Grid operators and the service firms that run 220 kV substations send people out daily to read meters and look for hot joints. They need a small wheeled inspection robot that drives a mapped route, stops at set points, aims a zoom camera and a thermal camera at the equipment, and returns to its charger. It shares paved aisles with staff, so it must notice people, obstacles and open cable trenches.

Each site has satellite correction data over the mobile network. Its dock stands in a frost-free shed and gives 10 A through two sprung contacts, 10 mm wide, at 205 and 235 mm above the floor. The robot may park 40 mm off centre. The cameras are chosen: each weighs up to 0.5 kg and is at most 50 mm wide, 61 high and 100 long.

The maker is a small machine builder with printers, a paint booth, sheet metal, machining and forming equipment. Foundries, moulders, forges, gear cutters, extruders and electronics houses supply it.

| Need | Target or limit |
|---|---|
| Volume | 80 a year |
| Mass | 60 kg at most, for two people to lift |
| Length, width, height, driving straight | 750 x 600 x 800 mm at most |
| Turning round | in a 900 mm aisle |
| Speed | at least 0.8 m/s |
| Ramp | 15°, driven, and held without power |
| Slab edge | 25 mm |
| Uneven paving | all wheels bear with one raised 10 mm |
| Ground clearance | at least 50 mm |
| Patrol | 8 h at 100 W average, 24 V system |
| Recharge | within 8 h |
| Camera aim | all round, 80° up and down |
| Weather | IP54, -10 to +40 °C |
| Emergency stop | ISO 13850, also on the ramp |

The designer's answer:

**Turning round in a cable aisle**

At the limit of 60 kg the robot weighs 588 N, or 147 N a wheel on four wheels. The ramp asks 588 x sin 15° = 152 N. On 220 mm tyres that is 152 x 0.11 / 4 = 4.2 N m a wheel. A wheel that lifts its own load over a 25 mm edge needs 147 N x 70 mm = 10.3 N m for a moment.

The aisle decides the layout. Four fixed wheels would turn by skidding. With a friction of 0.8 and the wheels 225 mm ahead of and behind the middle, the paving resists with 0.8 x 588 x 0.225 = 106 N m. At a half track of 211 mm each tyre would have to push with 125 N, more than the 118 N that it grips, so the robot would turn only with spinning wheels and scrub its tyres at every stop. I steer all four wheels instead. With a wheelbase of 450 and a track of 422, each wheel turns 47° and the robot spins in a circle of about 0.79 m. At 90° it moves sideways, but then it is 642 mm wide over the tyres.

Each steering axis passes through the middle of its wheel, so the tyre only twists where it stands. That takes about 0.8 x 147 N x 30 mm = 3.5 N m, and the drive is rated 7.8. It is a frameless motor on a hollow 100 to 1 strain wave unit, whose own output bearing carries the arm. The wheel's peak torque of 20 N m pushes with 182 N at the ground, 260 mm lower: 47 N m on a bearing good for 124. I estimate 60 N m for a 30 mm edge at full speed. Spread over the output's twelve M3 screws on a 40 mm circle, that is 4 x 60 / (12 x 0.04) = 500 N on the worst one.

The wheel drive lies along the axle: motor, 30 to 1 planetary gearbox, two 6004 bearings. It gives 8 N m continuously and 20 at peak, and turns at up to 520°/s, or 1.0 m/s. A spring-applied brake of 0.5 N m on the motor holds 15 N m at the wheel.

A single leg of 6061 carries each wheel. Sliding sideways at a friction of 0.8 gives 118 N. Beside the top of the leg's window, 202 mm above the ground, this and the offset wheel load make 30 N m. The 12 mm plate has 37 mm of width left there, so it sees 34 MPa. At the leg's head two rows of M6 screws take the side moment.

I considered sprung arms for the uneven paving. They would add four sealed joints where the steering already fills the room. Hollow tyres of 35 N/mm sink 3.5 mm each under 50 kg, so one wheel can stand 4 x 3.5 = 14 mm high before another lifts.

**A narrow hull between four turning wheels**

The steered drives sweep a radius of 118 mm, and the hull's side stands 120 from the steering axis. That leaves a tub 182 wide. It is folded from 2 mm 5052 and hangs under an 8 mm deck of 6061, which is the frame: reducers, servo drivers and shell all bolt to it.

The patrol needs 800 W h. Lead batteries at 35 W h/kg would weigh 23 kg. An iron phosphate pack of 25.6 V and 40 Ah holds 1,024 W h in 9.5 kg and fits the tub, low down. It slides out at the tail once the end cap and one chock are off.

The tail carries two nickel-plated brass strips, 120 and 138 long, so a contact still lands on them 40 mm off centre. I set them at 209 and 239 mm, because the loaded tyres sink by 3.5. Diodes keep the strips dead away from the dock.

**Aiming the cameras**

One camera sits in a pod on each side of the head, and both pods share a tilt shaft. Each pod has room for the largest camera, 50 x 61 x 100 mm. Pan and tilt use the same gear unit. A strain wave drive would need a brake to hold its aim. A one-start worm of module 0.8 on a 60-tooth wheel has a lead angle of 3.8° and stays put while friction exceeds about 0.063, which is to be tested with the grease. Two cameras with all their weight at the lens, 94 mm ahead, ask 1.0 x 9.81 x 0.094 = 0.92 N m. With the pods' own front weight I reckon on 1.5 N m, against 3 rated and 5 peak.

A spring of about 32 N presses the worm into the wheel and takes up wear. An Oldham coupling keeps that force off the stepper's shaft. A tolerance ring slips at 8 N m if someone pushes the head, and an encoder on the output shaft still knows the angle.

**Keeping water out and cables whole**

One 8 mm cable runs to each wheel through the hollow steering axis. Half a metre of free loop takes the twist. The pan axis turns endlessly, so power and Ethernet for the head pass a slip ring.

The seams of the body's covers have foam tape. Under the hatch seam lies a gutter with two drain hoses. The wheel drives have lip seals and O-rings, and the tub and head have membrane vents. The worm units take low-temperature grease, and the zoom camera's window is heated against mist.

Two antenna masts, 346 mm apart, give position and heading. Masts, deck and tub are bonded to a conductive strap that trails on the ground. A laser scanner looks ahead, and ten ultrasonic sensors watch ends, sides and corners. Six sensors look for pits; those at the ends see the paving about 0.39 m before the tyre. Braking at 2 m/s² from 1 m/s takes 0.25 m and half a second of delay 0.50 m more, so they must look 17° down instead of 30°, which gives 0.77 m.

The stop button acts through a safety relay on two contactors in series and on the drivers' safe-torque-off inputs. The brakes therefore close even if the wheels feed current back downhill.

**Eighty a year**

This volume favours processes with few tools. The large shell is vacuum formed in ABS. The other body covers are printed in ASA. Sheet parts are laser-cut and folded, and most drive parts are turned or milled from 6061. The rim is sand cast in A356 with drafted spoke windows, then turned. Motors, reducers, bearings, cameras and all electronics but the power board are bought.

Tub, deck and battery go together first, then steering, electronics and pan unit, covers, head, and last the wheel drives, which are built on the bench. Wheel drives and pods come off without lifting the shell; the shell itself needs head, pedestal and hatch off first.

**Check against the brief**

- Volume: the processes suit 80 a year; the printing hours for 29 ASA parts a robot have to be worked out.
- Mass: about 50 kg by estimate, to be weighed.
- Size: met, 670 x 518 x 727 mm of 750 x 600 x 800; the height is that of a pod's visor, tilted up by 52°.
- Turning round: met, 0.79 m of 0.90.
- Speed: met by the drives, 1.0 m/s for 0.8; the pit sensors as drawn allow only 0.6.
- Ramp: met, 4.2 N m asked, 8 driving and 15 holding.
- Slab edge: enough torque, 10.3 of 20 N m; the shock is to be tested.
- Uneven paving: 14 mm with an even load; to be tested with the real one.
- Clearance: met, 56 mm for 50, under the hubs with the tyres sunk; only the soft earth strap hangs lower.
- Patrol: met in mild weather, 1,024 W h for 800; to be tested at -10 °C, where the battery gives less.
- Recharge: met in mild weather, 40 Ah / (10 - 3) A = 5.7 h of 8 with computer and cameras running. After frost the cells must first warm above 0 °C, within 2 h or by a heater yet to be added.
- Dock: parking error met, 40 + 5 of 60 mm; contact to be tested.
- Camera aim: met, all round and 80° up and down. The tilt axis stands 139 mm above the pedestal, and the pods reach 135. A pan spindle 30 mm shorter would hold a pod over the pedestal to 30° down and 45° up; the long one costs some stiffness.
- IP54, temperature and emergency stop: to be tested. ISO 13850 also wants yellow behind the red button, where the hatch is white: a yellow plate must be added.

Some weak spots stay open. A square hit on a high kerb at full speed exceeds the steering bearing, and the sensors alone don't rule it out: it needs a bumper or a stronger reducer. The scanner sees only about 110° ahead, which is too little near staff: the controller keeps backward, sideways and turning moves to 0.2 m/s, where braking takes 0.2² / (2 x 2) = 0.01 m and half a second of delay 0.5 x 0.2 = 0.10 m more. The ultrasonic sensors in the middle of ends and sides look straight out and miss a leg beside a corner. Four more therefore hang under the deck's corners and look out diagonally, on a third sensor box; whether they notice a leg at every corner has to be tested. Under high torque the worm backs off slightly against its stop. In the spray test I will watch the squeeze of the axle caps, the cable bushes at wheel and camera, a seam above the pan driver, and the joint between pan spindle and head.

I release the robot only once kerb, pit sensors and stop button are settled, the speed limit is set and the corner sensors have passed their test.

design.py (build123d, millimetres) builds the pieces and their assembly, and ends with product, the parts list, where each made piece names the folder of its shop programs. Its other words: bodies: what moves as one, the first standing still; joins: how the copies of a body hold; joints: a tree, each at 0 in the pose drawn; couples: gears, screws, belts and cables; rolls: how it runs on the floor; cables: drawn only; order: each copy with the way it comes from, and how far; show: about six seconds of the product at work; along: threaded on before the wire is fixed; yearly: how many are made in a year; spec: the ratings, loads, sizes and flows of such a product; drives: what moves each axis; tools: tool points with their payload; tolerances: datums, sizes and fits that matter, by piece. Part 1 of 5:

FILE: design.py
"""Four-wheel-steered substation inspection robot with a pan-tilt camera head. x to the right, y forward, z up."""

import functools
import math
from collections import namedtuple

from build123d import *


# ================================================================ Drawing aids

# Metric screws: pitch, clearance hole, length of a heat-set insert
PITCH = {3: 0.5, 4: 0.7, 5: 0.8, 6: 1, 14: 1}
CLEAR = {3: 3.4, 4: 4.5, 5: 5.5, 6: 6.6}
INSERT_L = {3: 5, 4: 6}
FIT = 0.04  # play of a pilot
BOND = 0.05  # glue line of a motor ring
PRESS = 0.02  # interference of keys, pins and small bearings
LEAD_IN, EDGE_BREAK = 0.5, 0.4
WAYS = {"+X": (1, 0, 0), "-X": (-1, 0, 0), "+Y": (0, 1, 0), "-Y": (0, -1, 0), "+Z": (0, 0, 1), "-Z": (0, 0, -1)}

UP = (Align.CENTER, Align.CENTER, Align.MIN)
DOWN = (Align.CENTER, Align.CENTER, Align.MAX)
SIDES = (-1, 1)


def sin(degrees):
    return math.sin(math.radians(degrees))


def cos(degrees):
    return math.cos(math.radians(degrees))


def tan(degrees):
    return math.tan(math.radians(degrees))


def ring_of(pcd, count, start=0):
    return [(pcd / 2 * cos(start + 360 * k / count), pcd / 2 * sin(start + 360 * k / count)) for k in range(count)]


def grid(dx, dy, x=0, y=0):
    return [(x + i * dx / 2, y + j * dy / 2) for i in SIDES for j in SIDES]


def both(half):
    """A whole outline from its right half."""
    return [*half, *[(-p[0], *p[1:]) for p in half[::-1] if p[0]]]


def border(corners):
    """A closed wire through corners (x, y) or (x, y, radius)."""
    runs = []
    for before, here, after in zip(corners[-1:] + corners[:-1], corners, corners[1:] + corners[:1]):
        p, r = Vector(*here[:2]), here[2] if len(here) > 2 else 0
        a, b = (Vector(*before[:2]) - p).normalized(), (Vector(*after[:2]) - p).normalized()
        half = math.acos(max(-1, min(1, a.dot(b)))) / 2
        runs.append([p + a * (r / math.tan(half)), p + (a + b).normalized() * (r / math.sin(half) - r), p + b * (r / math.tan(half))] if r else [p])
    edges = []
    for run, following in zip(runs, runs[1:] + runs[:1]):
        if len(run) > 1:
            edges.append(Edge.make_three_point_arc(*run))
        if (following[0] - run[-1]).length > 1e-6:
            edges.append(Edge.make_line(run[-1], following[0]))
    return Wire(edges)


def sketch(corners, plane=Plane.XY):
    """The face inside such an outline, looking along the plane's normal."""
    face = Face(border(corners))
    return plane * (face if face.normal_at().Z > 0 else -face)


def inset(corners, wall):
    """The same outline a wall's thickness further in."""
    way = math.copysign(1, sum(a[0] * b[1] - b[0] * a[1] for a, b in zip(corners, corners[1:] + corners[:1])))
    out = []
    for before, here, after in zip(corners[-1:] + corners[:-1], corners, corners[1:] + corners[:1]):
        p = Vector(*here[:2])
        a, b = (p - Vector(*before[:2])).normalized(), (Vector(*after[:2]) - p).normalized()
        n, m = Vector(-a.Y, a.X) * way, Vector(-b.Y, b.X) * way
        q, r = p + (n + m) * (wall / (1 + n.dot(m))), here[2] if len(here) > 2 else 0
        out.append((q.X, q.Y, r and max(r - wall * math.copysign(1, a.cross(b).Z * way), 0.5)))
    return out


def box_of(x0, x1, y0, y1, r=0):
    return [(x0, y0, r), (x1, y0, r), (x1, y1, r), (x0, y1, r)]


def across(y):
    """The plane of x and z at y; its normal points to the rear."""
    return Plane.XZ.offset(-y)


def block(x0, x1, y0, y1, z0, z1, r=0, mode=Mode.ADD):
    extrude(sketch(box_of(x0, x1, y0, y1, r), Plane.XY.offset(z0)), z1 - z0, mode=mode)


def rod(d, z0, z1, at=((0, 0),), plane=Plane.XY, mode=Mode.ADD):
    with Locations(*[plane.location * Pos(x, y, min(z0, z1)) for x, y in at]):
        Cylinder(d / 2, abs(z1 - z0), align=UP, mode=mode)


def bore(d, z0, z1, at=((0, 0),), plane=Plane.XY):
    rod(d, z0, z1, at, plane, Mode.SUBTRACT)


# A set of like holes: the way their mouths face, the level of that face, and their places in the other two coordinates
Holes = namedtuple("Holes", "way level at d depth tap point ream sink", defaults=(0, False, False, 0))


def passing(m, way, level, at, depth, sink=0):
    return Holes(way, level, at, CLEAR[m], depth, sink=sink)


def tapped(m, way, level, at, depth, blind=True):
    return Holes(way, level, at, m - PITCH[m], depth + 3 * PITCH[m] * blind, (m, depth), blind)


def for_insert(m, way, level, at):
    return Holes(way, level, at, m + 1, INSERT_L[m] + 2)


def spots(way, level, at):
    """Places on a face, with z looking out of it."""
    k = "XYZ".index(way[1])
    return [Plane((*p[:k], level, *p[k:]), z_dir=WAYS[way]).location for p in at]


def mouths(holes, out=0):
    return [place * Pos(0, 0, out) for place in spots(*holes[:3])]


def drill(*sets):
    for holes in sets:
        with Locations(*mouths(holes)):
            Cylinder(holes.d / 2, holes.depth, align=DOWN, mode=Mode.SUBTRACT)
            if holes.tap:
                Cylinder(holes.tap[0] / 2, holes.tap[1], align=DOWN, mode=Mode.SUBTRACT)
            if holes.sink:
                Cone(0, holes.sink / 2, holes.sink / 2, align=DOWN, mode=Mode.SUBTRACT)
        if holes.point:
            with Locations(*mouths(holes, -holes.depth)):
                Cone(0, holes.d / 2, holes.d / 2 / tan(59), align=DOWN, mode=Mode.SUBTRACT)


def steps(start, *runs, hollow=False, edge=LEAD_IN):
    """A turned contour of (diameter, z), from start through runs of (diameter, end z), with its outer edges chamfered."""
    sense, points = -1 if hollow else 1, []
    for k, (d, end) in enumerate(runs):
        for z, way, other in ((runs[k - 1][1] if k else start, 1, k - 1), (end, -1, k + 1)):
            drop = sense * (d - runs[other][0]) / 2 if 0 <= other < len(runs) else 9
            c = min(edge, drop / 2)
            points += [(d - 2 * sense * c, z), (d, z + way * c)][::way] if c >= 0.15 else [(d, z)]
    return points


def turned(outside, inside=(), grooves=()):
    """Revolves the contours about z; grooves are (floor diameter, mouth diameter, z, z)."""
    inside = inside or [(0, outside[0][1]), (0, outside[-1][1])]
    revolve(sketch([(d / 2, z) for d, z in [*outside, *inside[::-1]]], Plane.XZ), Axis.Z)
    for floor, mouth, z0, z1 in grooves:
        revolve(sketch(box_of(floor / 2, mouth / 2 + math.copysign(0.1, mouth - floor), z0, z1), Plane.XZ), Axis.Z, mode=Mode.SUBTRACT)


# A bent sheet: the line of one face, with the metal on its left; thickness; inner bend radius
Bent = namedtuple("Bent", "line t r")


def bent(sheet):
    """The section of a bent sheet."""
    line = [Vector(*p) for p in sheet.line]
    ways = [(b - a).normalized() for a, b in zip(line, line[1:])]
    near, far = [], []
    for p, a, b in zip(line, ways[:1] + ways, ways + ways[-1:]):
        turn = a.cross(b).Z
        q = p + (Vector(-a.Y, a.X) + Vector(-b.Y, b.X)) * (sheet.t / (1 + a.dot(b)))
        near.append((p.X, p.Y, turn and sheet.r + sheet.t * (turn > 0)))
        far.append((q.X, q.Y, turn and sheet.r + sheet.t * (turn < 0)))
    return near + far[::-1]


def hat(foot, half, z0, z1):
    return [(-foot, z0), (-half, z0), (-half, z1), (half, z1), (half, z0), (foot, z0)]


def keyway(width, length, floor, z):
    """A closed keyway in a shaft along z, open toward +y."""
    with BuildSketch(Plane.XZ.offset(-floor)) as slot:
        with Locations((0, z)):
            SlotOverall(length, width - PRESS, rotation=90)
    extrude(slot.sketch, -width, mode=Mode.SUBTRACT)


# ================================================================ Sizes

# ---- Axes
WHEELBASE, TRACK = 450, 422
TYRE_D, TYRE_W = 220, 66
AXLE_Z = TYRE_D / 2
PAN_Y, TILT_Z = 88, 592  # the pods reach 135 from the tilt axis, and so clear the pedestal at any tilt
STEER_RANGE, STEER_STOP = 90, 95
TILT_RANGE, TILT_STOP = 90, 93
CORNERS = grid(TRACK, WHEELBASE)  # rear left, front left, rear right, front right

# ---- Shell. Rows: y, crease (half width, z), shoulder (half width, z), crown z
SHELL_WALL, SHELL_HALF, SKIRT_Z = 3, 259, 260
SHELL_ROWS = [(-264, 254, 347, 238, 365, 377), (-200, 248, 365, 231, 377, 386), (-130, 242, 378, 224, 388, 392), (-50, 240, 381, 217, 394, 396),
              (40, 242, 375, 207, 393, 395), (130, 246, 363, 200, 385, 387), (210, 250, 348, 208, 371, 373), (280, 252, 329, 228, 347, 349)]
CREASE_R, SHOULDER_R, CROWN_R = 10, 24, 1500
SHELL_ENDS = {-1: SHELL_ROWS[0], 1: SHELL_ROWS[-1]}
ARCH = [(-205, SKIRT_Z), (-60, 285, 800), (170, SKIRT_Z)]  # the lower edge rises between the wheels
GROOVES = [((100, 255), (157, 362)), ((160, 255), (212, 346))]  # y and z of each groove's ends on the flank
SHOULDER_GROOVES, SHOULDER_X = [161, 211], (236, 222)  # where they go on over the shoulder
GROOVE_D, GROOVE_DEEP = 16, 1.5
UPSTAND, UPSTAND_H, UPSTAND_T, UPSTAND_GAP = box_of(-55.2, 55.2, -108, 199.5, 8), 8, 1.8, 2  # a coaming inside the pedestal's foot
UPSTAND_FLANGE, UPSTAND_FLANGE_T, FOOT_GAP = 6, 2.5, 1.5
SHELL_OPENING = inset(UPSTAND, -0.3)  # under the pedestal
SEAM = 0.8

# ---- Corner panels, hatch and nose
COVER_WALL, CENTRE_HALF = 3, 125
PANEL_SWEEP, PANEL_R = 8, 16  # the end faces fall back toward the corners
PANEL_FALL = {-1: 0, 1: 22}  # rear, front: the top carries on the slope of the shell
PANEL_ENDS = {-1: (318, 348, 280, 374), 1: (320, 322, 298, 348)}  # rear, front: the end face's y and top z, the bevel's upper y and z
PANEL_BOSSES, CENTRE_BOSSES = [(138, 301), (168, 297)], [(-108, 304), (108, 304)]
BOSS_D, BOSS_H = 12, 12
CABLE_NOTCH = (292, 318)  # y and z to which the sides of hatch and nose are open
LIP_L, LIP_INSET, LIP_T = 6, 4.2, 2  # reaches under the shell
LAMP_L, LAMP_H, LAMP_T, LAMP_X, LAMP_Z, LAMP_SUNK = 104, 6, 2.5, 186, 275, 1.4
HATCH_PLAN = [(CENTRE_HALF, -340), (CENTRE_HALF, -268, 30), (93, -190, 8)]
HATCH_END, HATCH_LEAN, HATCH_TOP, HATCH_SLOPE = -322, 4.5, 388, 8
HATCH_BROW_Z = 366  # the lower edge of its front wall, which hangs in a gutter
GUTTER_Z, GUTTER_FLOOR, GUTTER_LIP, GUTTER_END, GUTTER_WALL = 354, 358, 370, -263, 2
GUTTER_BOND, GUTTER_OUT, GUTTER_IN = 10, 2, 7  # from the hatch's outline
DRAINS, DRAIN_D, DRAIN_BORE, DRAIN_L, DUCKBILL_L = [(s * 106, -256) for s in SIDES], 8, 6, 108, 7
NOSE_SIDE = [(324, 200), (318, 332, 18), (240, 368), (240, 200)]
PLATE_W, PLATE_H, PLATE_T, PLATE_UP = 160, 54, 2, 53
BUTTON_X, BUTTON_DOWN = 53, 88  # from the hatch's front edge
STOP_HOLE, SWITCH_HOLE = 16.3, 22.3
WASHERS, WASHER_T, WASHER_ROOM = {8: 14, 12: 17, 16: 21, 22: 26}, 1, 0.8  # the sealing washer of each panel fitting, free and squeezed

# ---- Antennas
MAST_X, MAST_Y, MAST_Z, ANTENNA_LEAN, RADIO_BACK = 173, -220, 364, 4, 25
MAST_D, MAST_BORE, MAST_L, ANTENNA_M = 16, 8, 272, 12
ANTENNA_SEAT_T, STUD_L, MAST_SUNK = 6, 14, 9  # the socket takes the mast's bending off its thread
MAST_OUTSIDE = steps(-MAST_SUNK - STUD_L, (ANTENNA_M, -MAST_SUNK), (MAST_D, MAST_L), (ANTENNA_M, MAST_L + 10))
MAST_GROOVES = [(10.4, ANTENNA_M, -MAST_SUNK - 2, -MAST_SUNK), (10.4, ANTENNA_M, MAST_L, MAST_L + 2)]
HELIX_D, HELIX_L, RADIO_D, RADIO_L = 27, 60, 15, 207

# ---- Pedestal
PEDESTAL_HALF, PEDESTAL_TOP, PEDESTAL_R, PEDESTAL_KNEE, PEDESTAL_SLOPE = 60, 453, 5, 36, 9.5
PEDESTAL_SIDE = [(-117, 350), (-112, PEDESTAL_TOP - (PEDESTAL_KNEE + 112) * tan(PEDESTAL_SLOPE)), (PEDESTAL_KNEE, PEDESTAL_TOP), (198, PEDESTAL_TOP), (184, 396), (205, 386), (205, 350)]
PEDESTAL_POSTS, PEDESTAL_POST_D = [(x, y) for x in (-44, 44) for y in (-10, 134)], 13
GRILLES = {"microphone": (24, 26), "speaker": (78, 56)}  # centre down the slope, length
GRILLE_W, GRILLE_T, GRILLE_HOLE, GRILLE_PITCH = 66, 1, 2, 5
SPEAKER_D, MICROPHONE_D = 40, 10
SLEEVE_D, SLEEVE_L = 6, 4  # takes the screws' clamp off the plastic
SCANNER_Y, SCANNER_W, SCANNER_BASE, SCANNER_SLOT = 154, 50, 34, (414, 440)

# ---- Deck and tub
DECK_Z, DECK_T, COVER_Z = 260, 8, 262
DECK_TOP = DECK_Z + DECK_T
SILL_ENDS, SILL_LIP_X, SILL_TOP, SILL_GAP = (-176, 140), 249, 298, 0.1
COVER_X, DECK_GAP, DECK_TAPE, TAPE_W = 255.2, 2.8, 4, 4  # foam tape closes the gap between the deck's edge and the covers
COVER_LINE = both([(100, -318.5), (COVER_X + 0.4, -296.7, 13), (COVER_X, SILL_ENDS[0], 3.8), (SILL_LIP_X, SILL_ENDS[0], 1.7),
                   (SILL_LIP_X, SILL_ENDS[1], 1.7), (COVER_X, SILL_ENDS[1], 3.8), (COVER_X, 298.7, 13), (118, 318)])  # their inner face
DECK_OUTLINE = inset(COVER_LINE, DECK_GAP)
TUB_HALF, TUB_Z, TUB_END, TUB_T, TUB_FLANGE = 91, 104, 250, 2, 113
TUB = Bent([(-TUB_FLANGE, DECK_Z - TUB_T), (-TUB_HALF, DECK_Z - TUB_T), (-TUB_HALF, TUB_Z), (TUB_HALF, TUB_Z), (TUB_HALF, DECK_Z - TUB_T), (TUB_FLANGE, DECK_Z - TUB_T)], TUB_T, 3)
DECK_OPENING = box_of(-89, 89, -166, 166, 6)
RAIL_X = 104  # the line of screws along the tub's flanges
TUB_SCREWS = [(s * RAIL_X, y) for s in SIDES for y in (-180, -60, 60, 180)]
CAP_SCREWS = [(TUB_END - 8, z) for z in (165, 240)]
CAP_END, CAP_GAP = 314, 1
CAP_PLAN = both([(TUB_HALF, 200), (TUB_HALF, 288, 20), (72, CAP_END, 10)])
CAP_SIDE = [(200, TUB_Z), (272, TUB_Z, 20), (CAP_END, 138, 12), (CAP_END, 300), (200, 300)]
STRIPS = {"upper": (138, 239), "lower": (120, 209)}  # charging contacts: length, z
STRIP_W, STRIP_T, STRIP_PROUD, STRIP_SCREWS = 11, 9, 3, 90
CONTACT_SLEEVE_D, CONTACT_SLEEVE_L = 5, 4  # the terminal is clamped through brass alone
SONARS, SONAR_D = [(-15, 176), (15, 176)], 16
VENT_AT, VENT_M = (0, 225), 12
PIT_AT = grid(TRACK, 582)
SIDE_PITS, SIDE_SONARS = [[(s * 176, s * y) for s in SIDES] for y in (13, -13)]  # under the deck, for sideways travel
CORNER_SONARS = grid(486, 572)  # under the deck too, each looking out diagonally
STRAP_AT, STRAP_W, STRAP_T, EARTH_SCREWS = (60, 205), 20, 3, [(s * 100, -277) for s in SIDES]
SILL_SCREWS = [(237, y) for y in (-95, -32, 32, 95)]

# ---- Battery and electronics
BATTERY_W, BATTERY_L, BATTERY_H, MAT_T = 176, 280, 148, 2
BATTERY_Z = TUB_Z + TUB_T + MAT_T
CHOCK, CHOCK_W, CHOCK_Y = Bent([(0, 43), (0, 0), (28, 0)], 4, 4), 120, BATTERY_L / 2 + 2
CHOCK_SCREWS = [(x, 19) for x in (-40, 40)]
PAD_W, PAD_L, PAD_T = 120, 80, 16  # the tray squeezes it by a quarter
TRAY_T, TRAY_OUTLINE = 3, box_of(-114, 114, -146, 146, 6)
TRAY_TOP = DECK_TOP + TRAY_T
TRAY_SCREWS = [(s * RAIL_X, y) for s in SIDES for y in (-130, -40)]
BRIDGE_TOP, BRIDGE_T, BRIDGE_REAR, BRIDGE_FRONT, TONGUE_HALF = 376, 4, -22, 144, 25
BRIDGE = Bent(hat(114, 84, TRAY_TOP, BRIDGE_TOP - BRIDGE_T), BRIDGE_T, 4)
BRIDGE_SCREWS = [(s * RAIL_X, y) for s in SIDES for y in (-8, 130)]
BRIDGE_WINDOW = box_of(20, 100, 296, 346, 10)
# Boxed units: width, length, height, the screws in their ears, places, size of the screws
Unit = namedtuple("Unit", "w l h screws at m", defaults=(4,))
EAR_T, SOCKET_H = 3, 6
DRIVER = Unit(76, 100, 28, grid(56, 112), [(math.copysign(176, x), math.copysign(78, y)) for x, y in CORNERS])
COMPUTER = Unit(130, 100, 48, grid(144, 70), [(0, -86)], 3)
RECEIVER = Unit(70, 60, 26, [(0, -36), (0, 36)], [(-38, 70)], 3)
INERTIAL = Unit(36, 36, 20, [(0, -24), (0, 24)], [(36, 70)], 3)
ROUTER = Unit(100, 70, 28, [(-56, 0), (56, 0)], [(0, 232)])
SAFETY_RELAY = Unit(24, 70, 60, [(0, -41), (0, 41)], [(-132, -228)])
CONTACTOR = Unit(36, 44, 46, [(0, -28), (0, 28)], [(134, -172), (134, -242)])
RESISTOR = Unit(28, 16, 15, [(-19, 0), (19, 0)], [(166, -272)], 3)
SENSOR_BOX = Unit(70, 32, 18, [(-41, 0), (41, 0)], [*[(s * 158, s * 166) for s in SIDES], (-158, 166)])  # rear, front, corners
BOARD_W, BOARD_L, BOARD_T, BOARD_Y, BOARD_UP = 170, 104, 1.6, -232, 8
BOARD_SOCKETS = {"battery": (-12, 6), "contactor": (12, 6), "charge": (-46, 42), "driver 1": (20, 36), "driver 2": (35, 36), "driver 3": (65, 36), "driver 4": (50, 36),
                 "pan": (66, -10), "tilt": (78, -10), "button": (-30, -8), "relay": (-68, -36), "head": (-54, -40), "computer": (36, -36), "router": (66, -36)}
BOARD_SCREWS, HEAVY_PITCH = [(x, y) for x in (-80, 0, 80) for y in (-47, 47)] + [(0, -9)], 11  # the pitch of an XT90 plug

# ---- Steering actuator, about the seat of its reducer
SEAT_Z = DECK_TOP + 7
# Hollow strain wave unit, size 17. Its output bearing carries 124 N m: the wheel's peak torque asks 47, a 30 mm slab edge at full speed about 60.
REDUCER_D, REDUCER_FLANGE, REDUCER_PCD, REDUCER_BODY, REDUCER_BORE, REDUCER_SHAFT = 64, 84, 74, 28.5, 19, 24
OUTPUT_D, OUTPUT_PCD, OUTPUT_DOWN, OUTPUT_RECESS, INPUT_D, INPUT_PCD, INPUT_UP = 54, 40, 20, 29, 32, 25.5, 35.5
STEER_RATIO = 100
# Frameless motors: the stator's outside and bore, the rotor's outside and bore, length of the stack, outside and height of the end windings
Motor = namedtuple("Motor", "d bore rotor_d rotor_bore stack turns_d turns")
STEER_RINGS, WHEEL_RINGS = Motor(60, 43, 41.8, 33, 10, 56, 4.5), Motor(50, 35, 33.8, 26, 14, 45, 4)
HALL_T, MAGNETS_OVER = 2.5, 2
STEER_STACK_Z, STEER_ROOF, STEER_TOP, STEER_FOOT = 39, 57, 63.5, 5
TUBE_BEARING = (17, 26, 5)  # 6803
ENCODER_T, ENCODER_D, ENCODER_EARS, MOTOR_LEAD = 7, 36, [(-22, 0), (22, 0)], (0, -24.5)
REDUCER_SCREWS, OUTPUT_SCREWS, INPUT_SCREWS = ring_of(REDUCER_PCD, 12, 15), ring_of(OUTPUT_PCD, 12, 15), ring_of(INPUT_PCD, 3)
STEERING_HOUSING_OUTSIDE = steps(0, (REDUCER_FLANGE - 3, STEER_FOOT), (REDUCER_D + 4, STEER_TOP))
STEERING_HOUSING_INSIDE = steps(0, (REDUCER_D + FIT, REDUCER_BODY + 1), (STEER_RINGS.d + BOND, STEER_STACK_Z + STEER_RINGS.stack), (STEER_RINGS.turns_d + 2, STEER_ROOF),
                                (23, STEER_TOP - TUBE_BEARING[2]), (TUBE_BEARING[1], STEER_TOP), hollow=True, edge=0.3)
STEERING_HOUSING_HOLES = [passing(3, "-Z", 0, REDUCER_SCREWS, STEER_FOOT), tapped(3, "+Z", STEER_TOP, ENCODER_EARS, STEER_TOP - STEER_ROOF, False),
                          Holes("+Z", STEER_TOP, [MOTOR_LEAD], 8, STEER_TOP - STEER_ROOF)]
ROTOR_HUB_L = 14
ROTOR_HUB_OUTSIDE = steps(-2, (37, STEER_STACK_Z - MAGNETS_OVER - INPUT_UP), (STEER_RINGS.rotor_bore - BOND, ROTOR_HUB_L), edge=0.3)
ROTOR_HUB_INSIDE = steps(-2, (INPUT_D + FIT, 0), (REDUCER_BORE, ROTOR_HUB_L), hollow=True, edge=0.3)
ROTOR_HUB_HOLES = [passing(3, "+Z", ROTOR_HUB_L, INPUT_SCREWS, ROTOR_HUB_L)]
CABLE_TUBE_D, CABLE_TUBE_BORE, CABLE_TUBE_SUNK, CABLE_TUBE_SEAT, CABLE_TUBE_PRESS = TUBE_BEARING[0], 13, 9, 7, 0.06  # its knurled foot is pressed into the crown
CABLE_TUBE_L = CABLE_TUBE_SUNK + OUTPUT_DOWN + STEER_TOP + ENCODER_T
CABLE_TUBE_OUTSIDE = steps(0, (CABLE_TUBE_D, CABLE_TUBE_L))
CABLE_TUBE_INSIDE = steps(0, (CABLE_TUBE_BORE, CABLE_TUBE_L), hollow=True)
POST_D, POST_R, LUG_HALF = 10, 45, 6  # a stop post is the head of an M6 screw on a sleeve
POST_ANGLE = STEER_STOP + math.degrees(math.asin((LUG_HALF + POST_D / 2) / POST_R))
STOP_POSTS = [(x - math.copysign(1, x) * POST_R * cos(POST_ANGLE), y + s * POST_R * sin(POST_ANGLE)) for x, y in CORNERS for s in SIDES]
# The wheel's cable lies in a free loop: half a metre from the tube's seal to the clip takes the steering's twist, 180 degrees a metre
WHEEL_CABLE_D, CLIP_POST, CLIP_POST_L, CLIP_T, CLIP_REACH = 8, (130, 131), 90, 1.2, 12
LOOP_Z, LOOP_NEAR, LOOP_FAR = 361, 8, 168

# ---- Crown, about the reducer's output face with x outward
CROWN_Z = SEAT_Z - OUTPUT_DOWN
CROWN_TOP, CROWN_BOTTOM, CROWN_HALF, CROWN_GRIP = -17, -29, 29, 8
LEG_HEAD, LEG_IN, LEG_OUT, LEG_SUNK, LEG_SCREWS_SUNK = -62, -50, -38, 2, 2
CROWN_OUTLINE = box_of(LEG_HEAD, 30, -CROWN_HALF, CROWN_HALF, 4)
CROWN_LUG = box_of(-54, -38, -LUG_HALF, LUG_HALF, 2)
CROWN_SPIGOT = (OUTPUT_RECESS - FIT, REDUCER_SHAFT + 2, 0.8)
CABLE_WAY, CABLE_WAY_Z, CABLE_WAY_TOP, CABLE_WELL = 10, -25, -19.5, -21
LEG_SCREWS = grid(12, 32, LEG_IN)  # two rows, so that the joint takes the wheel's side moment
FENDER_SCREWS = [(x, s * 24) for x in (-26, 24) for s in SIDES]
CROWN_HOLES = [passing(3, "+Z", 0, OUTPUT_SCREWS, CROWN_GRIP), Holes("-Z", CROWN_BOTTOM, OUTPUT_SCREWS, 6.5, -CROWN_GRIP - CROWN_BOTTOM), passing(6, "+Z", CROWN_TOP, LEG_SCREWS, 10),
               Holes("+Z", CROWN_TOP, LEG_SCREWS, 10.5, LEG_SCREWS_SUNK), tapped(3, "+Z", CROWN_TOP, FENDER_SCREWS, 7), Holes("+Z", 0, [(0, 0)], CABLE_TUBE_D - CABLE_TUBE_PRESS, CABLE_TUBE_SUNK)]

# ---- Wheel drive, along the axle: z outward from the steering axis, x down
WHEEL_RATIO, WHEEL_STACK = 30, WHEEL_RINGS.stack
LEG_R, LEG_BORE, LEG_TOP = 50, 78, AXLE_Z - (CROWN_Z + CROWN_BOTTOM + LEG_SUNK)
LEG_HEAD_H, LEG_WINDOW = 20, [(-92, -12, 8), (-62, -19, 8), (-62, 19, 8), (-92, 12, 8)]
LEG_NOTCH = box_of(-51, -25, -10, 10, 6.5)  # lets the socket of a closed drive through
LEG_CABLE_WAY = Holes("+Z", LEG_OUT, [(AXLE_Z - CROWN_Z - CABLE_WAY_Z, 0)], CABLE_WAY, LEG_OUT - LEG_HEAD)
FLANGE_SCREWS, TIE_SCREWS, BRAKE_SCREWS, WHEEL_BOLTS = ring_of(88, 4, 45), ring_of(58, 4, 45), ring_of(40, 3), ring_of(60, 4)
LEG_HOLES = [tapped(5, "+Z", LEG_OUT, FLANGE_SCREWS, LEG_OUT - LEG_IN, False), tapped(6, "-X", LEG_TOP, [(v, u) for u, v in LEG_SCREWS], 14)]
WHEEL_BEARING, MOTOR_BEARING, HEAD_BEARING, WORM_BEARING = (20, 42, 12), (8, 16, 5), (25, 37, 7), (6, 19, 6)  # 6004, 688, 6805, 626
SEAL_D, SEAL_OD, SEAL_W = 25, 40, 7
BEARINGS_OUT = 9
BEARINGS_IN = BEARINGS_OUT - 2 * WHEEL_BEARING[2]
HUB_NOSE, GEARBOX_FACE, GEARBOX_BACK, GEARBOX_D, GEARBOX_SHAFT = 18, -22, -54, 68, 12
HUB_HOUSING_OUTSIDE = steps(LEG_IN + 4, (LEG_BORE - FIT, LEG_OUT), (2 * LEG_R, LEG_OUT + 7), (74, -5), (52, HUB_NOSE))
HUB_HOUSING_INSIDE = steps(LEG_IN + 4, (GEARBOX_D + 1, GEARBOX_FACE), (WHEEL_BEARING[1], BEARINGS_OUT), (37, HUB_NOSE - SEAL_W), (SEAL_OD, HUB_NOSE), hollow=True)
HUB_HOUSING_GROOVES = [(44.5, WHEEL_BEARING[1], BEARINGS_IN - 1.85, BEARINGS_IN)]  # DIN 472
HUB_HOUSING_HOLES = [passing(5, "-Z", LEG_OUT, FLANGE_SCREWS, 7), tapped(4, "-Z", GEARBOX_FACE, TIE_SCREWS, 10)]
WHEEL_FACE, WHEEL_PILOT, AXLE_END = 27, 40, -19
AXLE_CAP_D, AXLE_CAP_W, AXLE_CAP_Z = 19, 6, 12  # a sealing cap shuts bore and keyway
AXLE_OUTSIDE = steps(AXLE_END, (WHEEL_BEARING[0], BEARINGS_OUT), (SEAL_D, HUB_NOSE + 1), (72, WHEEL_FACE), (WHEEL_PILOT - FIT, WHEEL_FACE + 4))
AXLE_INSIDE = steps(AXLE_END, (GEARBOX_SHAFT + FIT / 2, AXLE_CAP_Z), (AXLE_CAP_D, WHEEL_FACE + 4), hollow=True)
AXLE_GROOVES = [(19, WHEEL_BEARING[0], BEARINGS_IN - 1.3, BEARINGS_IN)]  # DIN 471
AXLE_HOLES = [tapped(6, "+Z", WHEEL_FACE, WHEEL_BOLTS, WHEEL_FACE - HUB_NOSE - 1, False)]
KEY_W, KEY_HUB, KEY_SHAFT = 4, 1.8, 2.5  # DIN 6885
WHEEL_STACK_Z = GEARBOX_BACK - 7 - WHEEL_STACK
MOTOR_WALL, MOTOR_BACK, BRAKE_T, BRAKE_D, WHEEL_ENCODER_T = -83, -89, 14, 46, 6
COVER_MOUTH, COVER_END, MOTOR_D, COVER_SCREW_Z, COVER_STEP, COVER_BORE = -74, -113.5, 72, -79, -93.5, 54
MOTOR_SOCKET_M, MOTOR_SOCKET_Z, MOTOR_SOCKET_R, MOTOR_SOCKET_L, MOTOR_PLUG_TOP = 14, -102, 34.5, 12.5, 46
LEAD_WAY, LEAD_WAY_D = (-24.5, 0), 8  # the motor's leads come out beside the brake, under the socket
MOTOR_HOUSING_OUTSIDE = steps(MOTOR_BACK, (GEARBOX_D - FIT, COVER_MOUTH), (MOTOR_D, GEARBOX_BACK))
MOTOR_HOUSING_INSIDE = steps(MOTOR_BACK, (13.5, MOTOR_WALL - MOTOR_BEARING[2]), (MOTOR_BEARING[1] - PRESS / 2, MOTOR_WALL), (47, WHEEL_STACK_Z), (WHEEL_RINGS.d + BOND, GEARBOX_BACK), hollow=True, edge=0.3)
MOTOR_HOUSING_GROOVES = [(65.7, GEARBOX_D - FIT, -86, -84)]  # O-ring 65 x 1.5
MOTOR_HOUSING_HOLES = [passing(4, "-Z", MOTOR_BACK, TIE_SCREWS, GEARBOX_BACK - MOTOR_BACK), tapped(3, "-Z", MOTOR_BACK, BRAKE_SCREWS, MOTOR_WALL - MOTOR_BACK, False),
                       Holes("-Z", MOTOR_BACK, [LEAD_WAY], LEAD_WAY_D, 10, point=True), *[tapped(3, way, s * GEARBOX_D / 2, [(0, COVER_SCREW_Z)], 5.5) for way, s in (("+Y", 1), ("-Y", -1))]]
MOTOR_COVER_OUTSIDE = [(MOTOR_D - 8, COVER_END), (MOTOR_D, COVER_END + 4), (MOTOR_D, COVER_MOUTH - 0.3), (MOTOR_D - 0.6, COVER_MOUTH)]
MOTOR_COVER_INSIDE = [(0, COVER_END + 2), (COVER_BORE, COVER_END + 2), (COVER_BORE, COVER_STEP), (GEARBOX_D, COVER_STEP), (GEARBOX_D, COVER_MOUTH - 1.5), (GEARBOX_D + 1, COVER_MOUTH)]
MOTOR_COVER_HOLES = [*[passing(3, way, s * MOTOR_D / 2, [(0, COVER_SCREW_Z)], 3) for way, s in (("+Y", 1), ("-Y", -1))],
                     tapped(MOTOR_SOCKET_M, "-X", -MOTOR_SOCKET_R, [(0, MOTOR_SOCKET_Z)], 9, False)]
MOTOR_COVER_FLAT = (COVER_END - 2, MOTOR_SOCKET_Z + 9.5)
MOTOR_SHAFT_ENDS, PINION_SEAT, BRAKE_SEAT, FLAT_DEEP = (MOTOR_BACK - BRAKE_T + 1, GEARBOX_BACK + 8), 8, 6, 0.5
MOTOR_SHAFT_OUTSIDE = steps(MOTOR_SHAFT_ENDS[0], (BRAKE_SEAT - FIT / 2, MOTOR_BACK), (MOTOR_BEARING[0], MOTOR_WALL), (10.4, WHEEL_STACK_Z - MAGNETS_OVER),
                            (WHEEL_RINGS.rotor_bore - BOND, WHEEL_STACK_Z + WHEEL_STACK + MAGNETS_OVER), (29, GEARBOX_BACK - 3), (12, GEARBOX_BACK - 1), (PINION_SEAT - FIT / 2, MOTOR_SHAFT_ENDS[1]), edge=0.3)
MOTOR_SHAFT_FLATS = [(BRAKE_SEAT, MOTOR_SHAFT_ENDS[0], MOTOR_BACK - 1), (PINION_SEAT, GEARBOX_BACK, MOTOR_SHAFT_ENDS[1])]

# ---- Wheel
RIM_D, RIM_LIP, RIM_HALF, RIM_BORE, SPOKES, SPOKE_W = 166, 172, 26, 158, 6, 13
WEB_IN, WEB_OUT, RIM_HUB_D, RIM_HUB_TOP, SPOKE_DRAFT = 15, 25, 84, 35, 3
RIM_OUTSIDE = [(RIM_LIP - 1, -RIM_HALF), (RIM_LIP, 0.5 - RIM_HALF), (RIM_LIP, 3 - RIM_HALF), (RIM_D, 6 - RIM_HALF), (RIM_D, RIM_HALF - 6), (RIM_LIP, RIM_HALF - 3), (RIM_LIP, WEB_OUT - 0.5), (RIM_LIP - 1, WEB_OUT),
               (RIM_HUB_D, WEB_OUT), (RIM_HUB_D, RIM_HUB_TOP - 1), (RIM_HUB_D - 2, RIM_HUB_TOP)]
RIM_INSIDE = steps(-RIM_HALF, (RIM_BORE, WEB_IN), (75, WHEEL_FACE), (WHEEL_PILOT, RIM_HUB_TOP), hollow=True)
RIM_GROOVES = [(RIM_HUB_D - 1.6, RIM_HUB_D, 28, 31)]  # the cap's bead snaps in here
RIM_HOLES = [passing(6, "+Z", RIM_HUB_TOP, WHEEL_BOLTS, RIM_HUB_TOP - WHEEL_FACE)]
WINDOW_IN, WINDOW_OUT = 47, 75
HUB_CAP_D, HUB_CAP_TOP, CENTRE_CAP_D, CENTRE_CAP_SUNK = 89, 45, 16, 0.8
CATCHES, CATCH_ANGLE, CATCH_L, CATCH_BEAD = 6, 14, 15, 0.5
TREAD_BLOCKS, TREAD_DEEP, TREAD_GAP = 28, 4, 6
TYRE_HOLLOW = box_of(86, 101, -21, 21, 7)  # the tyres are the springs: each sinks 3.5 mm, so that all four bear over a step of 14

# ---- Fender, about the steering axis with x outward
FENDER_TOP, FENDER_R, FENDER_IN, FENDER_OUT, FENDER_T = 244, 149, -32, 39, 3
FENDER_FRONT, FENDER_REAR = 44, 47  # degrees round the arch
FENDER_CLEAR, FENDER_LOW = AXLE_Z + 2, 196.6
FENDER_NOTCH = [(-66, 198), (-75, 208, 2), (-118, 186), (-118, 150), (120, 150), (120, 192), (70, 198)]

# ---- Worm unit of pan and tilt, about the wheel's middle; the worm lies along y
MODULE, TEETH, WORM_D, BACKLASH = 0.8, 60, 12, 0.03  # the pair runs in synthetic low-temperature gear grease, filled through the M5 plug
WORM_X, LEAD = (MODULE * TEETH + WORM_D) / 2, math.pi * MODULE
LEAD_ANGLE = math.degrees(math.atan(MODULE / WORM_D))
GEAR_HALF, GEAR_REAR, GEAR_FRONT, GEAR_ROOM, GEAR_SEAT, GEAR_LIP, COVER_FACE = 22, -39, 32, 54, 11, 34, -28
GEAR_OUTLINE = box_of(-44, 52, GEAR_REAR, GEAR_FRONT, 3)
GEAR_INSIDE = steps(-GEAR_HALF, (GEAR_ROOM, GEAR_SEAT), (HEAD_BEARING[1] - PRESS, GEAR_SEAT + HEAD_BEARING[2]), (GEAR_LIP, GEAR_HALF), hollow=True)
STEPPER_S, STEPPER_L, STEPPER_PITCH, STEPPER_PILOT, STEPPER_SHAFT, STEPPER_SHAFT_L, STEP_DRIVER_T = 42.3, 34, 31, 22, 5, 10, 11  # NEMA 17, with a short shaft
WORM_ROOM, THRUST_Y, WORM_CAP_PILOT, GREASE_Y = 15, 21, 21, 0
# The worm has two sealed bearings of its own. It pivots in the 626 (clearance C3), which takes its thrust. The 688 at the motor's end slides in an oblong seat,
# where a spring of 30 N holds the worm against both flanks, also as they wear; under high torque it rests on the seat's outer end
TAKE_UP_BEARING, TAKE_UP_Y, WORM_TAKE_UP, WORM_BACK_OFF = MOTOR_BEARING, -19.5, 0.3, 0.1
WORM_SHOULDER, SPRING_X, SPRING_Y = TAKE_UP_Y + TAKE_UP_BEARING[2], WORM_X + TAKE_UP_BEARING[1] / 2, TAKE_UP_Y + TAKE_UP_BEARING[2] / 2
TAKE_UP_SEAT, TAKE_UP_MOUTH, TAKE_UP_FLOOR = TAKE_UP_BEARING[1] + FIT / 2, TAKE_UP_Y - 1.5, WORM_SHOULDER + 1
SPRING_D, SPRING_WIRE, SPRING_FREE, SPRING_FITTED = 4.8, 0.8, 9.7, 7
# An Oldham coupling lets the worm swing, so that the stepper's shaft only turns it
COUPLING_D, COUPLING_L, COUPLING_HUB_L, COUPLING_ROOM, COUPLING_WASHER = 15, 16, 5, 19, (10, 5.3, 1)  # the washer is ISO 7089
COUPLING_DOG_W, COUPLING_DOG_H, COUPLING_FLOAT, COUPLING_DISC_BORE = 4, 2.2, 0.3, 7
COUPLING_END = TAKE_UP_Y - COUPLING_WASHER[2]
GEAR_COVER_SCREWS, GEAR_FEET, STAND_SCREWS = ring_of(62, 3, 30), [(x, y) for x in (-38, 44) for y in (-18, 18)], grid(22, 24, -25)
WORM_CAP_SCREWS = [(WORM_X, -15), (WORM_X, 15)]
TILT_STOP_R, TILT_PIN_D, TILT_PIN_Z = 24, 4, GEAR_HALF + 2.5
TILT_STOP_ANGLE = TILT_STOP + math.degrees(math.asin((TILT_PIN_D + 7) / 2 / TILT_STOP_R))
TILT_STOPS = [(s * TILT_STOP_R * sin(TILT_STOP_ANGLE), TILT_STOP_R * cos(TILT_STOP_ANGLE)) for s in SIDES]
WORM_BORES = [Holes("-Y", GEAR_REAR, [(WORM_X, 0)], STEPPER_PILOT + FIT, 3, sink=STEPPER_PILOT + FIT + 2 * LEAD_IN),
              Holes("-Y", GEAR_REAR, [(WORM_X, 0)], COUPLING_ROOM, TAKE_UP_MOUTH - GEAR_REAR), Holes("-Y", GEAR_REAR, [(WORM_X, 0)], WORM_ROOM, GEAR_FRONT - GEAR_REAR),
              Holes("+Y", GEAR_FRONT, [(WORM_X, 0)], WORM_BEARING[1] + FIT / 2, GEAR_FRONT - THRUST_Y),
              Holes("+Y", GEAR_FRONT, [(WORM_X, 0)], WORM_CAP_PILOT, GEAR_FRONT - THRUST_Y - WORM_BEARING[2] + 0.3)]
GEAR_HOLES = [tapped(3, "-Z", -GEAR_HALF, GEAR_COVER_SCREWS, 7), tapped(4, "-Z", -GEAR_HALF, GEAR_FEET, 8), tapped(4, "+Z", GEAR_HALF, TILT_STOPS, 7),
              tapped(3, "-Y", GEAR_REAR, grid(STEPPER_PITCH, STEPPER_PITCH, WORM_X), 7), tapped(4, "-Y", GEAR_REAR, STAND_SCREWS, 7.5),
              tapped(3, "+Y", GEAR_FRONT, WORM_CAP_SCREWS, 7), tapped(5, "+X", GEAR_OUTLINE[1][0], [(GREASE_Y, 0)], 15.5, False),
              Holes("+X", GEAR_OUTLINE[1][0], [(SPRING_Y, 0)], 5, 15, (6, 8.5), True)]
GEAR_COVER_D, CLIP_ROOM = 70, 37  # a DIN 471 circlip 25 spreads to 34.2
GEAR_COVER_OUTSIDE = steps(COVER_FACE, (GEAR_COVER_D, -GEAR_HALF), (GEAR_ROOM - FIT, -GEAR_SEAT))
GEAR_COVER_INSIDE = steps(COVER_FACE, (CLIP_ROOM, -GEAR_SEAT - HEAD_BEARING[2] - 2), (GEAR_LIP, -GEAR_SEAT - HEAD_BEARING[2]), (HEAD_BEARING[1] - PRESS, -GEAR_SEAT), hollow=True)
HEAD_ENCODER_D, HEAD_ENCODER_EARS = 38, [(-23, 0), (23, 0)]
GEAR_COVER_HOLES = [passing(3, "-Z", COVER_FACE, GEAR_COVER_SCREWS, -GEAR_HALF - COVER_FACE), tapped(3, "-Z", COVER_FACE, HEAD_ENCODER_EARS, 6)]
WORM_CAP_T, WORM_CAP_D = 2.5, 37
WORM_END_PLAY, WORM_SEAT_BAND = 0.05, 0.02  # the cap stands just off the outer ring, which must stay free to rock; seat and spigot are cut to this band
WORM_CAP_OUTSIDE = steps(THRUST_Y + WORM_BEARING[2] + WORM_END_PLAY - GEAR_FRONT, (WORM_CAP_PILOT - FIT, 0), (WORM_CAP_D, WORM_CAP_T), edge=0.3)
WORM_CAP_INSIDE = [(WORM_ROOM, WORM_CAP_OUTSIDE[0][1]), (WORM_ROOM, 0), (0, 0)]
WORM_CAP_HOLES = [passing(3, "+Z", WORM_CAP_T, [(0, z) for _, z in WORM_CAP_SCREWS], WORM_CAP_T)]
WORM_HALF, WORM_START, WORM_NECK, WORM_NUT_Y = 8, COUPLING_END - COUPLING_HUB_L, 9.4, THRUST_Y + WORM_BEARING[2]
WORM_CREST, WORM_STUB, WORM_STEM = WORM_D + 2 * MODULE, STEPPER_SHAFT - FIT / 2, 8
WORM_FLAT = STEPPER_SHAFT / 2 - FLAT_DEEP
WORM_BLANK = steps(-WORM_HALF, (WORM_CREST, WORM_HALF), edge=(WORM_CREST - WORM_NECK) / 2)  # chamfered to under the root, so that the thread ends without a feather edge
WORM_OUTSIDE = [*steps(WORM_START, (WORM_STUB, TAKE_UP_Y + 0.2), (TAKE_UP_BEARING[0], WORM_SHOULDER), edge=0.3)[:-2],
                (TAKE_UP_BEARING[0], WORM_SHOULDER), (WORM_NECK, WORM_SHOULDER), *WORM_BLANK, (WORM_STEM, WORM_HALF),
                *steps(WORM_HALF, (WORM_STEM, THRUST_Y), (WORM_BEARING[0], WORM_NUT_Y - 1.3), (5, GEAR_FRONT - 1), edge=0.3)[2:]]
WORM_RELIEF = (3.8, 5, WORM_NUT_Y - 1.3, WORM_NUT_Y)
WHEEL_HUB_HALF, WHEEL_FACE_HALF, SPACER_D, SPACER_T = 8, 4, 28.5, 3
WORM_WHEEL_OUTSIDE = steps(-WHEEL_HUB_HALF, (36, -WHEEL_FACE_HALF), (MODULE * (TEETH + 2), WHEEL_FACE_HALF), (36, WHEEL_HUB_HALF), edge=0)
WORM_WHEEL_INSIDE = steps(-WHEEL_HUB_HALF, (HEAD_BEARING[0] + FIT / 2, WHEEL_HUB_HALF), hollow=True)
SPACER_OUTSIDE, SPACER_INSIDE = steps(0, (SPACER_D, SPACER_T), edge=0.3), steps(0, (HEAD_BEARING[0] + 0.1, SPACER_T), hollow=True, edge=0.3)
SHAFT_D, SHAFT_BORE, SHAFT_STEP, COLLAR_Z, BUSH_D = 20, 13, -25, GEAR_SEAT + HEAD_BEARING[2], 12
# A tolerance ring in place of a key slips at 8 N m, so that a push on the head harms neither teeth nor bearing; the encoder reads the shaft
CLUTCH_W, CLUTCH_FLOOR, CLUTCH_PRESS = 10, 23.5, 0.06
CLIP_Z = -COLLAR_Z - SPACER_T
SHAFT_GROOVES = [(23.9, HEAD_BEARING[0], CLIP_Z - 1.3, CLIP_Z), (CLUTCH_FLOOR, HEAD_BEARING[0], -CLUTCH_W / 2 - 0.2, CLUTCH_W / 2 + 0.2)]  # DIN 471, tolerance ring

# ---- Head, about the tilt axis
HOOD_HALF, HOOD_TOP, HOOD_BOTTOM, HOOD_R = 58, 41, -91, 12
FLOOR_HALF, FLOOR_Z, FLOOR_TOP, HOOD_COLLAR_Z = 47, -102, -90, -94
PAN_Z = BRIDGE_TOP + GEAR_HALF
SPINDLE_TOP, SPINDLE_PILOT, SPINDLE_END, SPINDLE_FLANGE, SPINDLE_PCD = TILT_Z + FLOOR_Z - PAN_Z, 22, -37, 45, 34
DOWEL_D, DOWEL_L, DOWEL_AT = 4, 16, [(0, SPINDLE_PCD / 2)]  # the head goes back on with its presets
SPINDLE_SCREWS = [p for p in ring_of(SPINDLE_PCD, 6) if p[1] < 1]  # none under the tilt motor, so that the head lifts off whole
SPINDLE_OUTSIDE = steps(SPINDLE_END, (SHAFT_D - FIT, SHAFT_STEP), (HEAD_BEARING[0], COLLAR_Z), (SPACER_D, PEDESTAL_TOP - 3 - PAN_Z), (SPINDLE_FLANGE, SPINDLE_TOP), (SPINDLE_PILOT - FIT, SPINDLE_TOP + 3))

SPINDLE_HOLES = [tapped(4, "+Z", SPINDLE_TOP, SPINDLE_SCREWS, 10), Holes("+Z", SPINDLE_TOP, DOWEL_AT, DOWEL_D - PRESS, 12, point=True, ream=True)]
RING_BRACKET, RING_BRACKET_W = Bent([(x, -z) for x, z in hat(54, 39, 0, 16)][::-1], 2, 2), 46
RING_BRACKET_SCREWS, SLIP_RING_D, SLIP_RING_SCREWS = [(0, -48), (0, 48)], 22, ring_of(35, 3)
STAND, STAND_REAR, STAND_FRONT = Bent(hat(44, 25, FLOOR_TOP, GEAR_REAR - 4), 4, 4), -43, -7
STAND_FEET, SWITCH_SCREWS = grid(77, 18, 0, -25), [(-36, -60), (-14, -60)]
HOOD_SCREWS, HOOD_TIES, HOOD_SEAM, TIE_FLOOR = [(x, -97) for x in (-22, 22)], [(x, 28) for x in (-42, 42)], 1, 5
HUB_SEAL_OD, HUB_SEAL_W = 42, 4
HOOD_VENT = Holes("+X", HOOD_HALF, [(36, -64)], 8.4, COVER_WALL)  # in the rear hood, which is turned round
FLOOR_OUTLINE = box_of(-FLOOR_HALF, FLOOR_HALF, -FLOOR_HALF, FLOOR_HALF, 10)
DOWEL_SLOT = (DOWEL_D + 1, DOWEL_D + FIT)  # along the radius and across it: the pilot centres the head and the dowel only clocks it
FLOOR_HOLES = [passing(4, "+Z", FLOOR_TOP, SPINDLE_SCREWS, FLOOR_TOP - FLOOR_Z), Holes("+Z", FLOOR_TOP, SPINDLE_SCREWS, 8, 5), tapped(4, "+Z", FLOOR_TOP, STAND_FEET, 8),
               tapped(3, "+Y", FLOOR_HALF, HOOD_SCREWS, 7), tapped(3, "-Y", -FLOOR_HALF, HOOD_SCREWS, 7)]
POD_IN, TILT_END, POD_HUB_D, POD_SET_X = 63, 62, 32, 49
TILT_SHAFT_OUTSIDE = steps(-TILT_END, (SHAFT_D - FIT, SHAFT_STEP), (HEAD_BEARING[0], COLLAR_Z), (SPACER_D, 41), (SHAFT_D - FIT, TILT_END))
TILT_SHAFT_HOLES = [Holes("+Y", SPACER_D / 2, [(0, TILT_PIN_Z)], TILT_PIN_D - PRESS, 11, ream=True), Holes("-Y", -SPACER_D / 2, [(0, 34)], BUSH_D, 12)]
POD_HUB_SCREWS, POD_HUB_FLANGE, POD_HUB_PILOT = ring_of(44, 4, 45), 56, 28
SLED_X, SLED_T, SLED_PILOT = POD_IN + SLEEVE_L, 4, 18  # the sled sits on the hub's spigot and on four sleeves, metal on metal
POD_HUB_OUTSIDE = steps(43, (POD_HUB_D, POD_IN - 4), (POD_HUB_FLANGE, POD_IN), (POD_HUB_PILOT, SLED_X), (SLED_PILOT - FIT, SLED_X + SLED_T))
POD_HUB_INSIDE = steps(43, (SHAFT_D, TILT_END), (16, POD_IN + 0.5), (BUSH_D, SLED_X + SLED_T), hollow=True, edge=0.3)
POD_HUB_HOLES = [passing(4, "-Z", POD_IN - 4, POD_HUB_SCREWS, 4, sink=9), tapped(5, "+Y", POD_HUB_D / 2, [(0, POD_SET_X)], 7.5, False)]
# Rows of a pod: y, inner x, outer x, bottom z, top z, corner radius
POD_ROWS = [(-127, 107, 127, -3, 17, 9), (-124, 97, 136, -14, 27, 17), (-117, 84, 145, -29, 41, 27), (-100, 73, 153, -44, 54, 31), (-70, 66, 159, -54, 64, 30), (-35, 64, 162, -60, 69, 27),
            (0, 64, 163, -63, 72, 24), (35, 64, 163, -64, 73, 21), (70, 64, 163, -64, 73, 19), (102, 64, 162, -62, 72, 18)]
VISOR_ROWS = [(28, 80, 147, 45, 66, 8), (52, 70, 157, 45, 79, 12), (78, 68, 159, 45, 82, 13), (106, 67, 159, 45, 83, 13)]
POD_FRONT, POD_FACE, VISOR_LOW = POD_ROWS[-1][0], box_of(*POD_ROWS[-1][1:]), 58
POD_X, POD_Z = (POD_ROWS[-1][1] + POD_ROWS[-1][2]) / 2, (POD_ROWS[-1][3] + POD_ROWS[-1][4]) / 2
STRIPE, STRIPE_X, STRIPE_T = [(POD_FRONT, 19), (30, 17, 120), (-17, 10, 5), (-17, -3, 6), (POD_FRONT, -11)], 159, 2
STRIPE_RECESS = [(POD_FRONT + 5, 21), (30, 20, 120), (-30, 14, 11), (-30, -12, 12), (POD_FRONT + 5, -14)]
BEZEL_T, BEZEL_INSET, GASKET_T, GASKET_ROOM, LEDGE = 5, 5, 2, 1.3, 11
BEZEL_SCREWS, BEZEL_BOSS_D = grid(77, 88, 0, POD_Z), 8  # above and below the way of the camera and its sled
LOBE_D, LOBE_L, LOBE_BLEND, GASKET_NOTCH = 16, 9, 1, BEZEL_BOSS_D + 0.6  # ledge and gasket pass inside each screw on a lobe
WINDOW_Z, WINDOW_D, WINDOW_T, SPOT_Z, SPOT_D = 10, 54, 2, -34, 18
WINDOW_SEAT = BEZEL_T - WINDOW_T - 0.4
SHELF_Z, SLED_HALF = -27, 44
SLED = Bent([(SLED_X, 28), (SLED_X, SHELF_Z), (138, SHELF_Z)], SLED_T, 4)
CAMERA_SCREWS = grid(30, 26, POD_X, 22)

# ---- The deck's holes
DECK_THREADS = {3: [*[(x + u, y + v) for x, y in CORNERS for u, v in REDUCER_SCREWS], *[(u, BOARD_Y + v) for u, v in BOARD_SCREWS],
                    *[(x + u, y + v) for x, y in RESISTOR.at for u, v in RESISTOR.screws], *EARTH_SCREWS],
                4: [*[(x + u, y + v) for unit in (DRIVER, ROUTER, SAFETY_RELAY, CONTACTOR, SENSOR_BOX) for x, y in unit.at for u, v in unit.screws], *grid(2 * CLIP_POST[0], 2 * CLIP_POST[1])],
                5: [*TUB_SCREWS, *TRAY_SCREWS, *BRIDGE_SCREWS], 6: STOP_POSTS}
COVER_SCREWS = [(s * x, end * y) for end in SIDES for s in SIDES for x, y in [*PANEL_BOSSES, CENTRE_BOSSES[1]]] + [(s * x, y) for s in SIDES for x, y in SILL_SCREWS]
DECK_HOLES = [*[tapped(m, "+Z", DECK_TOP, at, DECK_T, False) for m, at in DECK_THREADS.items()], Holes("+Z", DECK_TOP, COVER_SCREWS, 5, DECK_T),
              Holes("+Z", DECK_TOP, DRAINS, DRAIN_D - 0.2, DECK_T)]
DECK_CUTS = [(REDUCER_D + 0.3, CORNERS), (8.4, PIT_AT + SIDE_PITS + SIDE_SONARS + CORNER_SONARS)]
TRAY_HOLES = [tapped(COMPUTER.m, "+Z", TRAY_TOP, [(x + u, y + v) for unit in (COMPUTER, RECEIVER, INERTIAL) for x, y in unit.at for u, v in unit.screws], TRAY_T, False)]
BRIDGE_HOLES = [tapped(4, "+Z", BRIDGE_TOP, PEDESTAL_POSTS, BRIDGE_T, False), tapped(3, "+Z", BRIDGE_TOP, [(x, PAN_Y + y) for x, y in RING_BRACKET_SCREWS], BRIDGE_T, False)]
SCANNER_SCREWS, BRIDGE_WAY, BRIDGE_WAY_D = grid(36, 20, 0, SCANNER_Y + 8), (-22, 14), 16
BRIDGE_CUTS = [(GEAR_COVER_D + 1, [(0, PAN_Y)]), (CLEAR[4], [(x, PAN_Y + y) for x, y in GEAR_FEET] + SCANNER_SCREWS), (BRIDGE_WAY_D, [BRIDGE_WAY, (0, SCANNER_Y + 8)])]


# ================================================================ Chassis


def deck_profile():
    with BuildSketch() as profile:
        add(sketch(DECK_OUTLINE))
        add(sketch(DECK_OPENING), mode=Mode.SUBTRACT)
        for d, at in DECK_CUTS:
            with Locations(*at):
                Circle(d / 2, mode=Mode.SUBTRACT)
    return profile.sketch.face()


def make_deck():  # the threads' open mouths are broken, and drawn square
    with BuildPart() as deck:
        extrude(Pos(0, 0, DECK_Z) * deck_profile(), DECK_T)
        chamfer([edge for face in deck.faces().filter_by(Axis.Z) for wire in face.wires() if wire.bounding_box().size.X > REDUCER_D for edge in wire.edges()], EDGE_BREAK)
        drill(*DECK_HOLES)
    return deck.part


CHOCK_AT = [Pos(0, s * CHOCK_Y, TUB_Z + TUB_T) * Rot(0, 0, 90 - 90 * s) for s in SIDES]
TUB_HOLES = [Holes("-Z", DECK_Z - TUB_T, TUB_SCREWS, 6, TUB_T), passing(4, "-Z", TUB_Z, [(x, s * (CHOCK_Y + y)) for s in SIDES for x, y in CHOCK_SCREWS] + [STRAP_AT], TUB_T),
             *[Holes(way, s * TUB_HALF, [(end * y, z) for end in SIDES for y, z in CAP_SCREWS], 5, TUB_T) for way, s in (("-X", -1), ("+X", 1))]]


def make_tub():  # its outer cut edges are broken, and drawn square
    with BuildPart() as tub:
        extrude(sketch(bent(TUB), Plane.XZ), TUB_END, both=True)
        drill(*TUB_HOLES)
    return tub.part


CAP_SPIGOT = inset(box_of(TUB_T - TUB_HALF, TUB_HALF - TUB_T, TUB_Z + TUB_T, DECK_Z + 10, 4.2), 0.2)


def cap_body(wall):
    with BuildPart() as body:
        extrude(sketch(inset(CAP_PLAN, wall)), DECK_Z)
        extrude(sketch(inset(CAP_SIDE, wall), Plane.YZ), TUB_HALF + 1, both=True, mode=Mode.INTERSECT)
    return body.part


def tub_cap():
    """What both ends of the tub share; drawn as the front one."""
    inner, shoulder = TUB_HALF - TUB_T, TUB_END + CAP_GAP
    with BuildPart() as cap:
        add(cap_body(0))
        block(-TUB_FLANGE, TUB_FLANGE, 0, shoulder, 0, DECK_Z, mode=Mode.SUBTRACT)
        extrude(sketch(CAP_SPIGOT, across(shoulder)), 16 + CAP_GAP)
        block(-TUB_FLANGE, TUB_FLANGE, 0, CAP_END + 1, DECK_Z - CAP_GAP, DECK_Z + 20, mode=Mode.SUBTRACT)
        add(cap_body(COVER_WALL).split(across(shoulder + COVER_WALL), Keep.BOTTOM), mode=Mode.SUBTRACT)
        extrude(sketch(box_of(-inner + COVER_WALL, inner - COVER_WALL, TUB_Z + TUB_T + COVER_WALL, DECK_Z + 10, 2), across(shoulder + COVER_WALL)), 30, mode=Mode.SUBTRACT)
        for s, way in ((-1, "-X"), (1, "+X")):
            rod(BOSS_D, s * (inner - 10), s * inner, CAP_SCREWS, Plane.YZ)
            drill(for_insert(4, way, s * inner, CAP_SCREWS))
        drill(Holes("+Y", CAP_END, SONARS, SONAR_D, COVER_WALL))
    return cap.part


def make_front_cap():
    with BuildPart() as cap:
        add(tub_cap())
        drill(Holes("+Y", CAP_END, [VENT_AT], VENT_M + 0.3, COVER_WALL))
    return cap.part


STRIP_FLOOR = CAP_END + STRIP_PROUD - STRIP_T


def make_tail_cap():
    with BuildPart() as cap:
        add(tub_cap())
        for length, z in STRIPS.values():
            for grow, start, end, mode in ((6, STRIP_FLOOR - COVER_WALL, CAP_END - 1.5, Mode.ADD), (0.6, STRIP_FLOOR, CAP_END + 1, Mode.SUBTRACT)):
                with BuildSketch(across(end)):
                    with Locations((0, z)):
                        SlotOverall(length + grow, STRIP_W + grow)
                extrude(amount=end - start, mode=mode)
        for s, d in zip(SIDES, (CLEAR[3], CONTACT_SLEEVE_D)):
            drill(Holes("+Y", STRIP_FLOOR, [(s * STRIP_SCREWS / 2, z) for _, z in STRIPS.values()], d + 0.3, COVER_WALL))
    return cap.part


STRIP_HOLES = [tapped(3, "-Z", 0, [(s * STRIP_SCREWS / 2, 0) for s in SIDES], 6)]


def strip(length):
    with BuildPart() as contact:
        with BuildSketch():
            SlotOverall(length, STRIP_W)
        extrude(amount=STRIP_T)
        chamfer(contact.faces().sort_by(Axis.Z)[-1].edges(), 1)
        drill(*STRIP_HOLES)
    return contact.part


def make_upper_charging_strip():
    return strip(STRIPS["upper"][0])
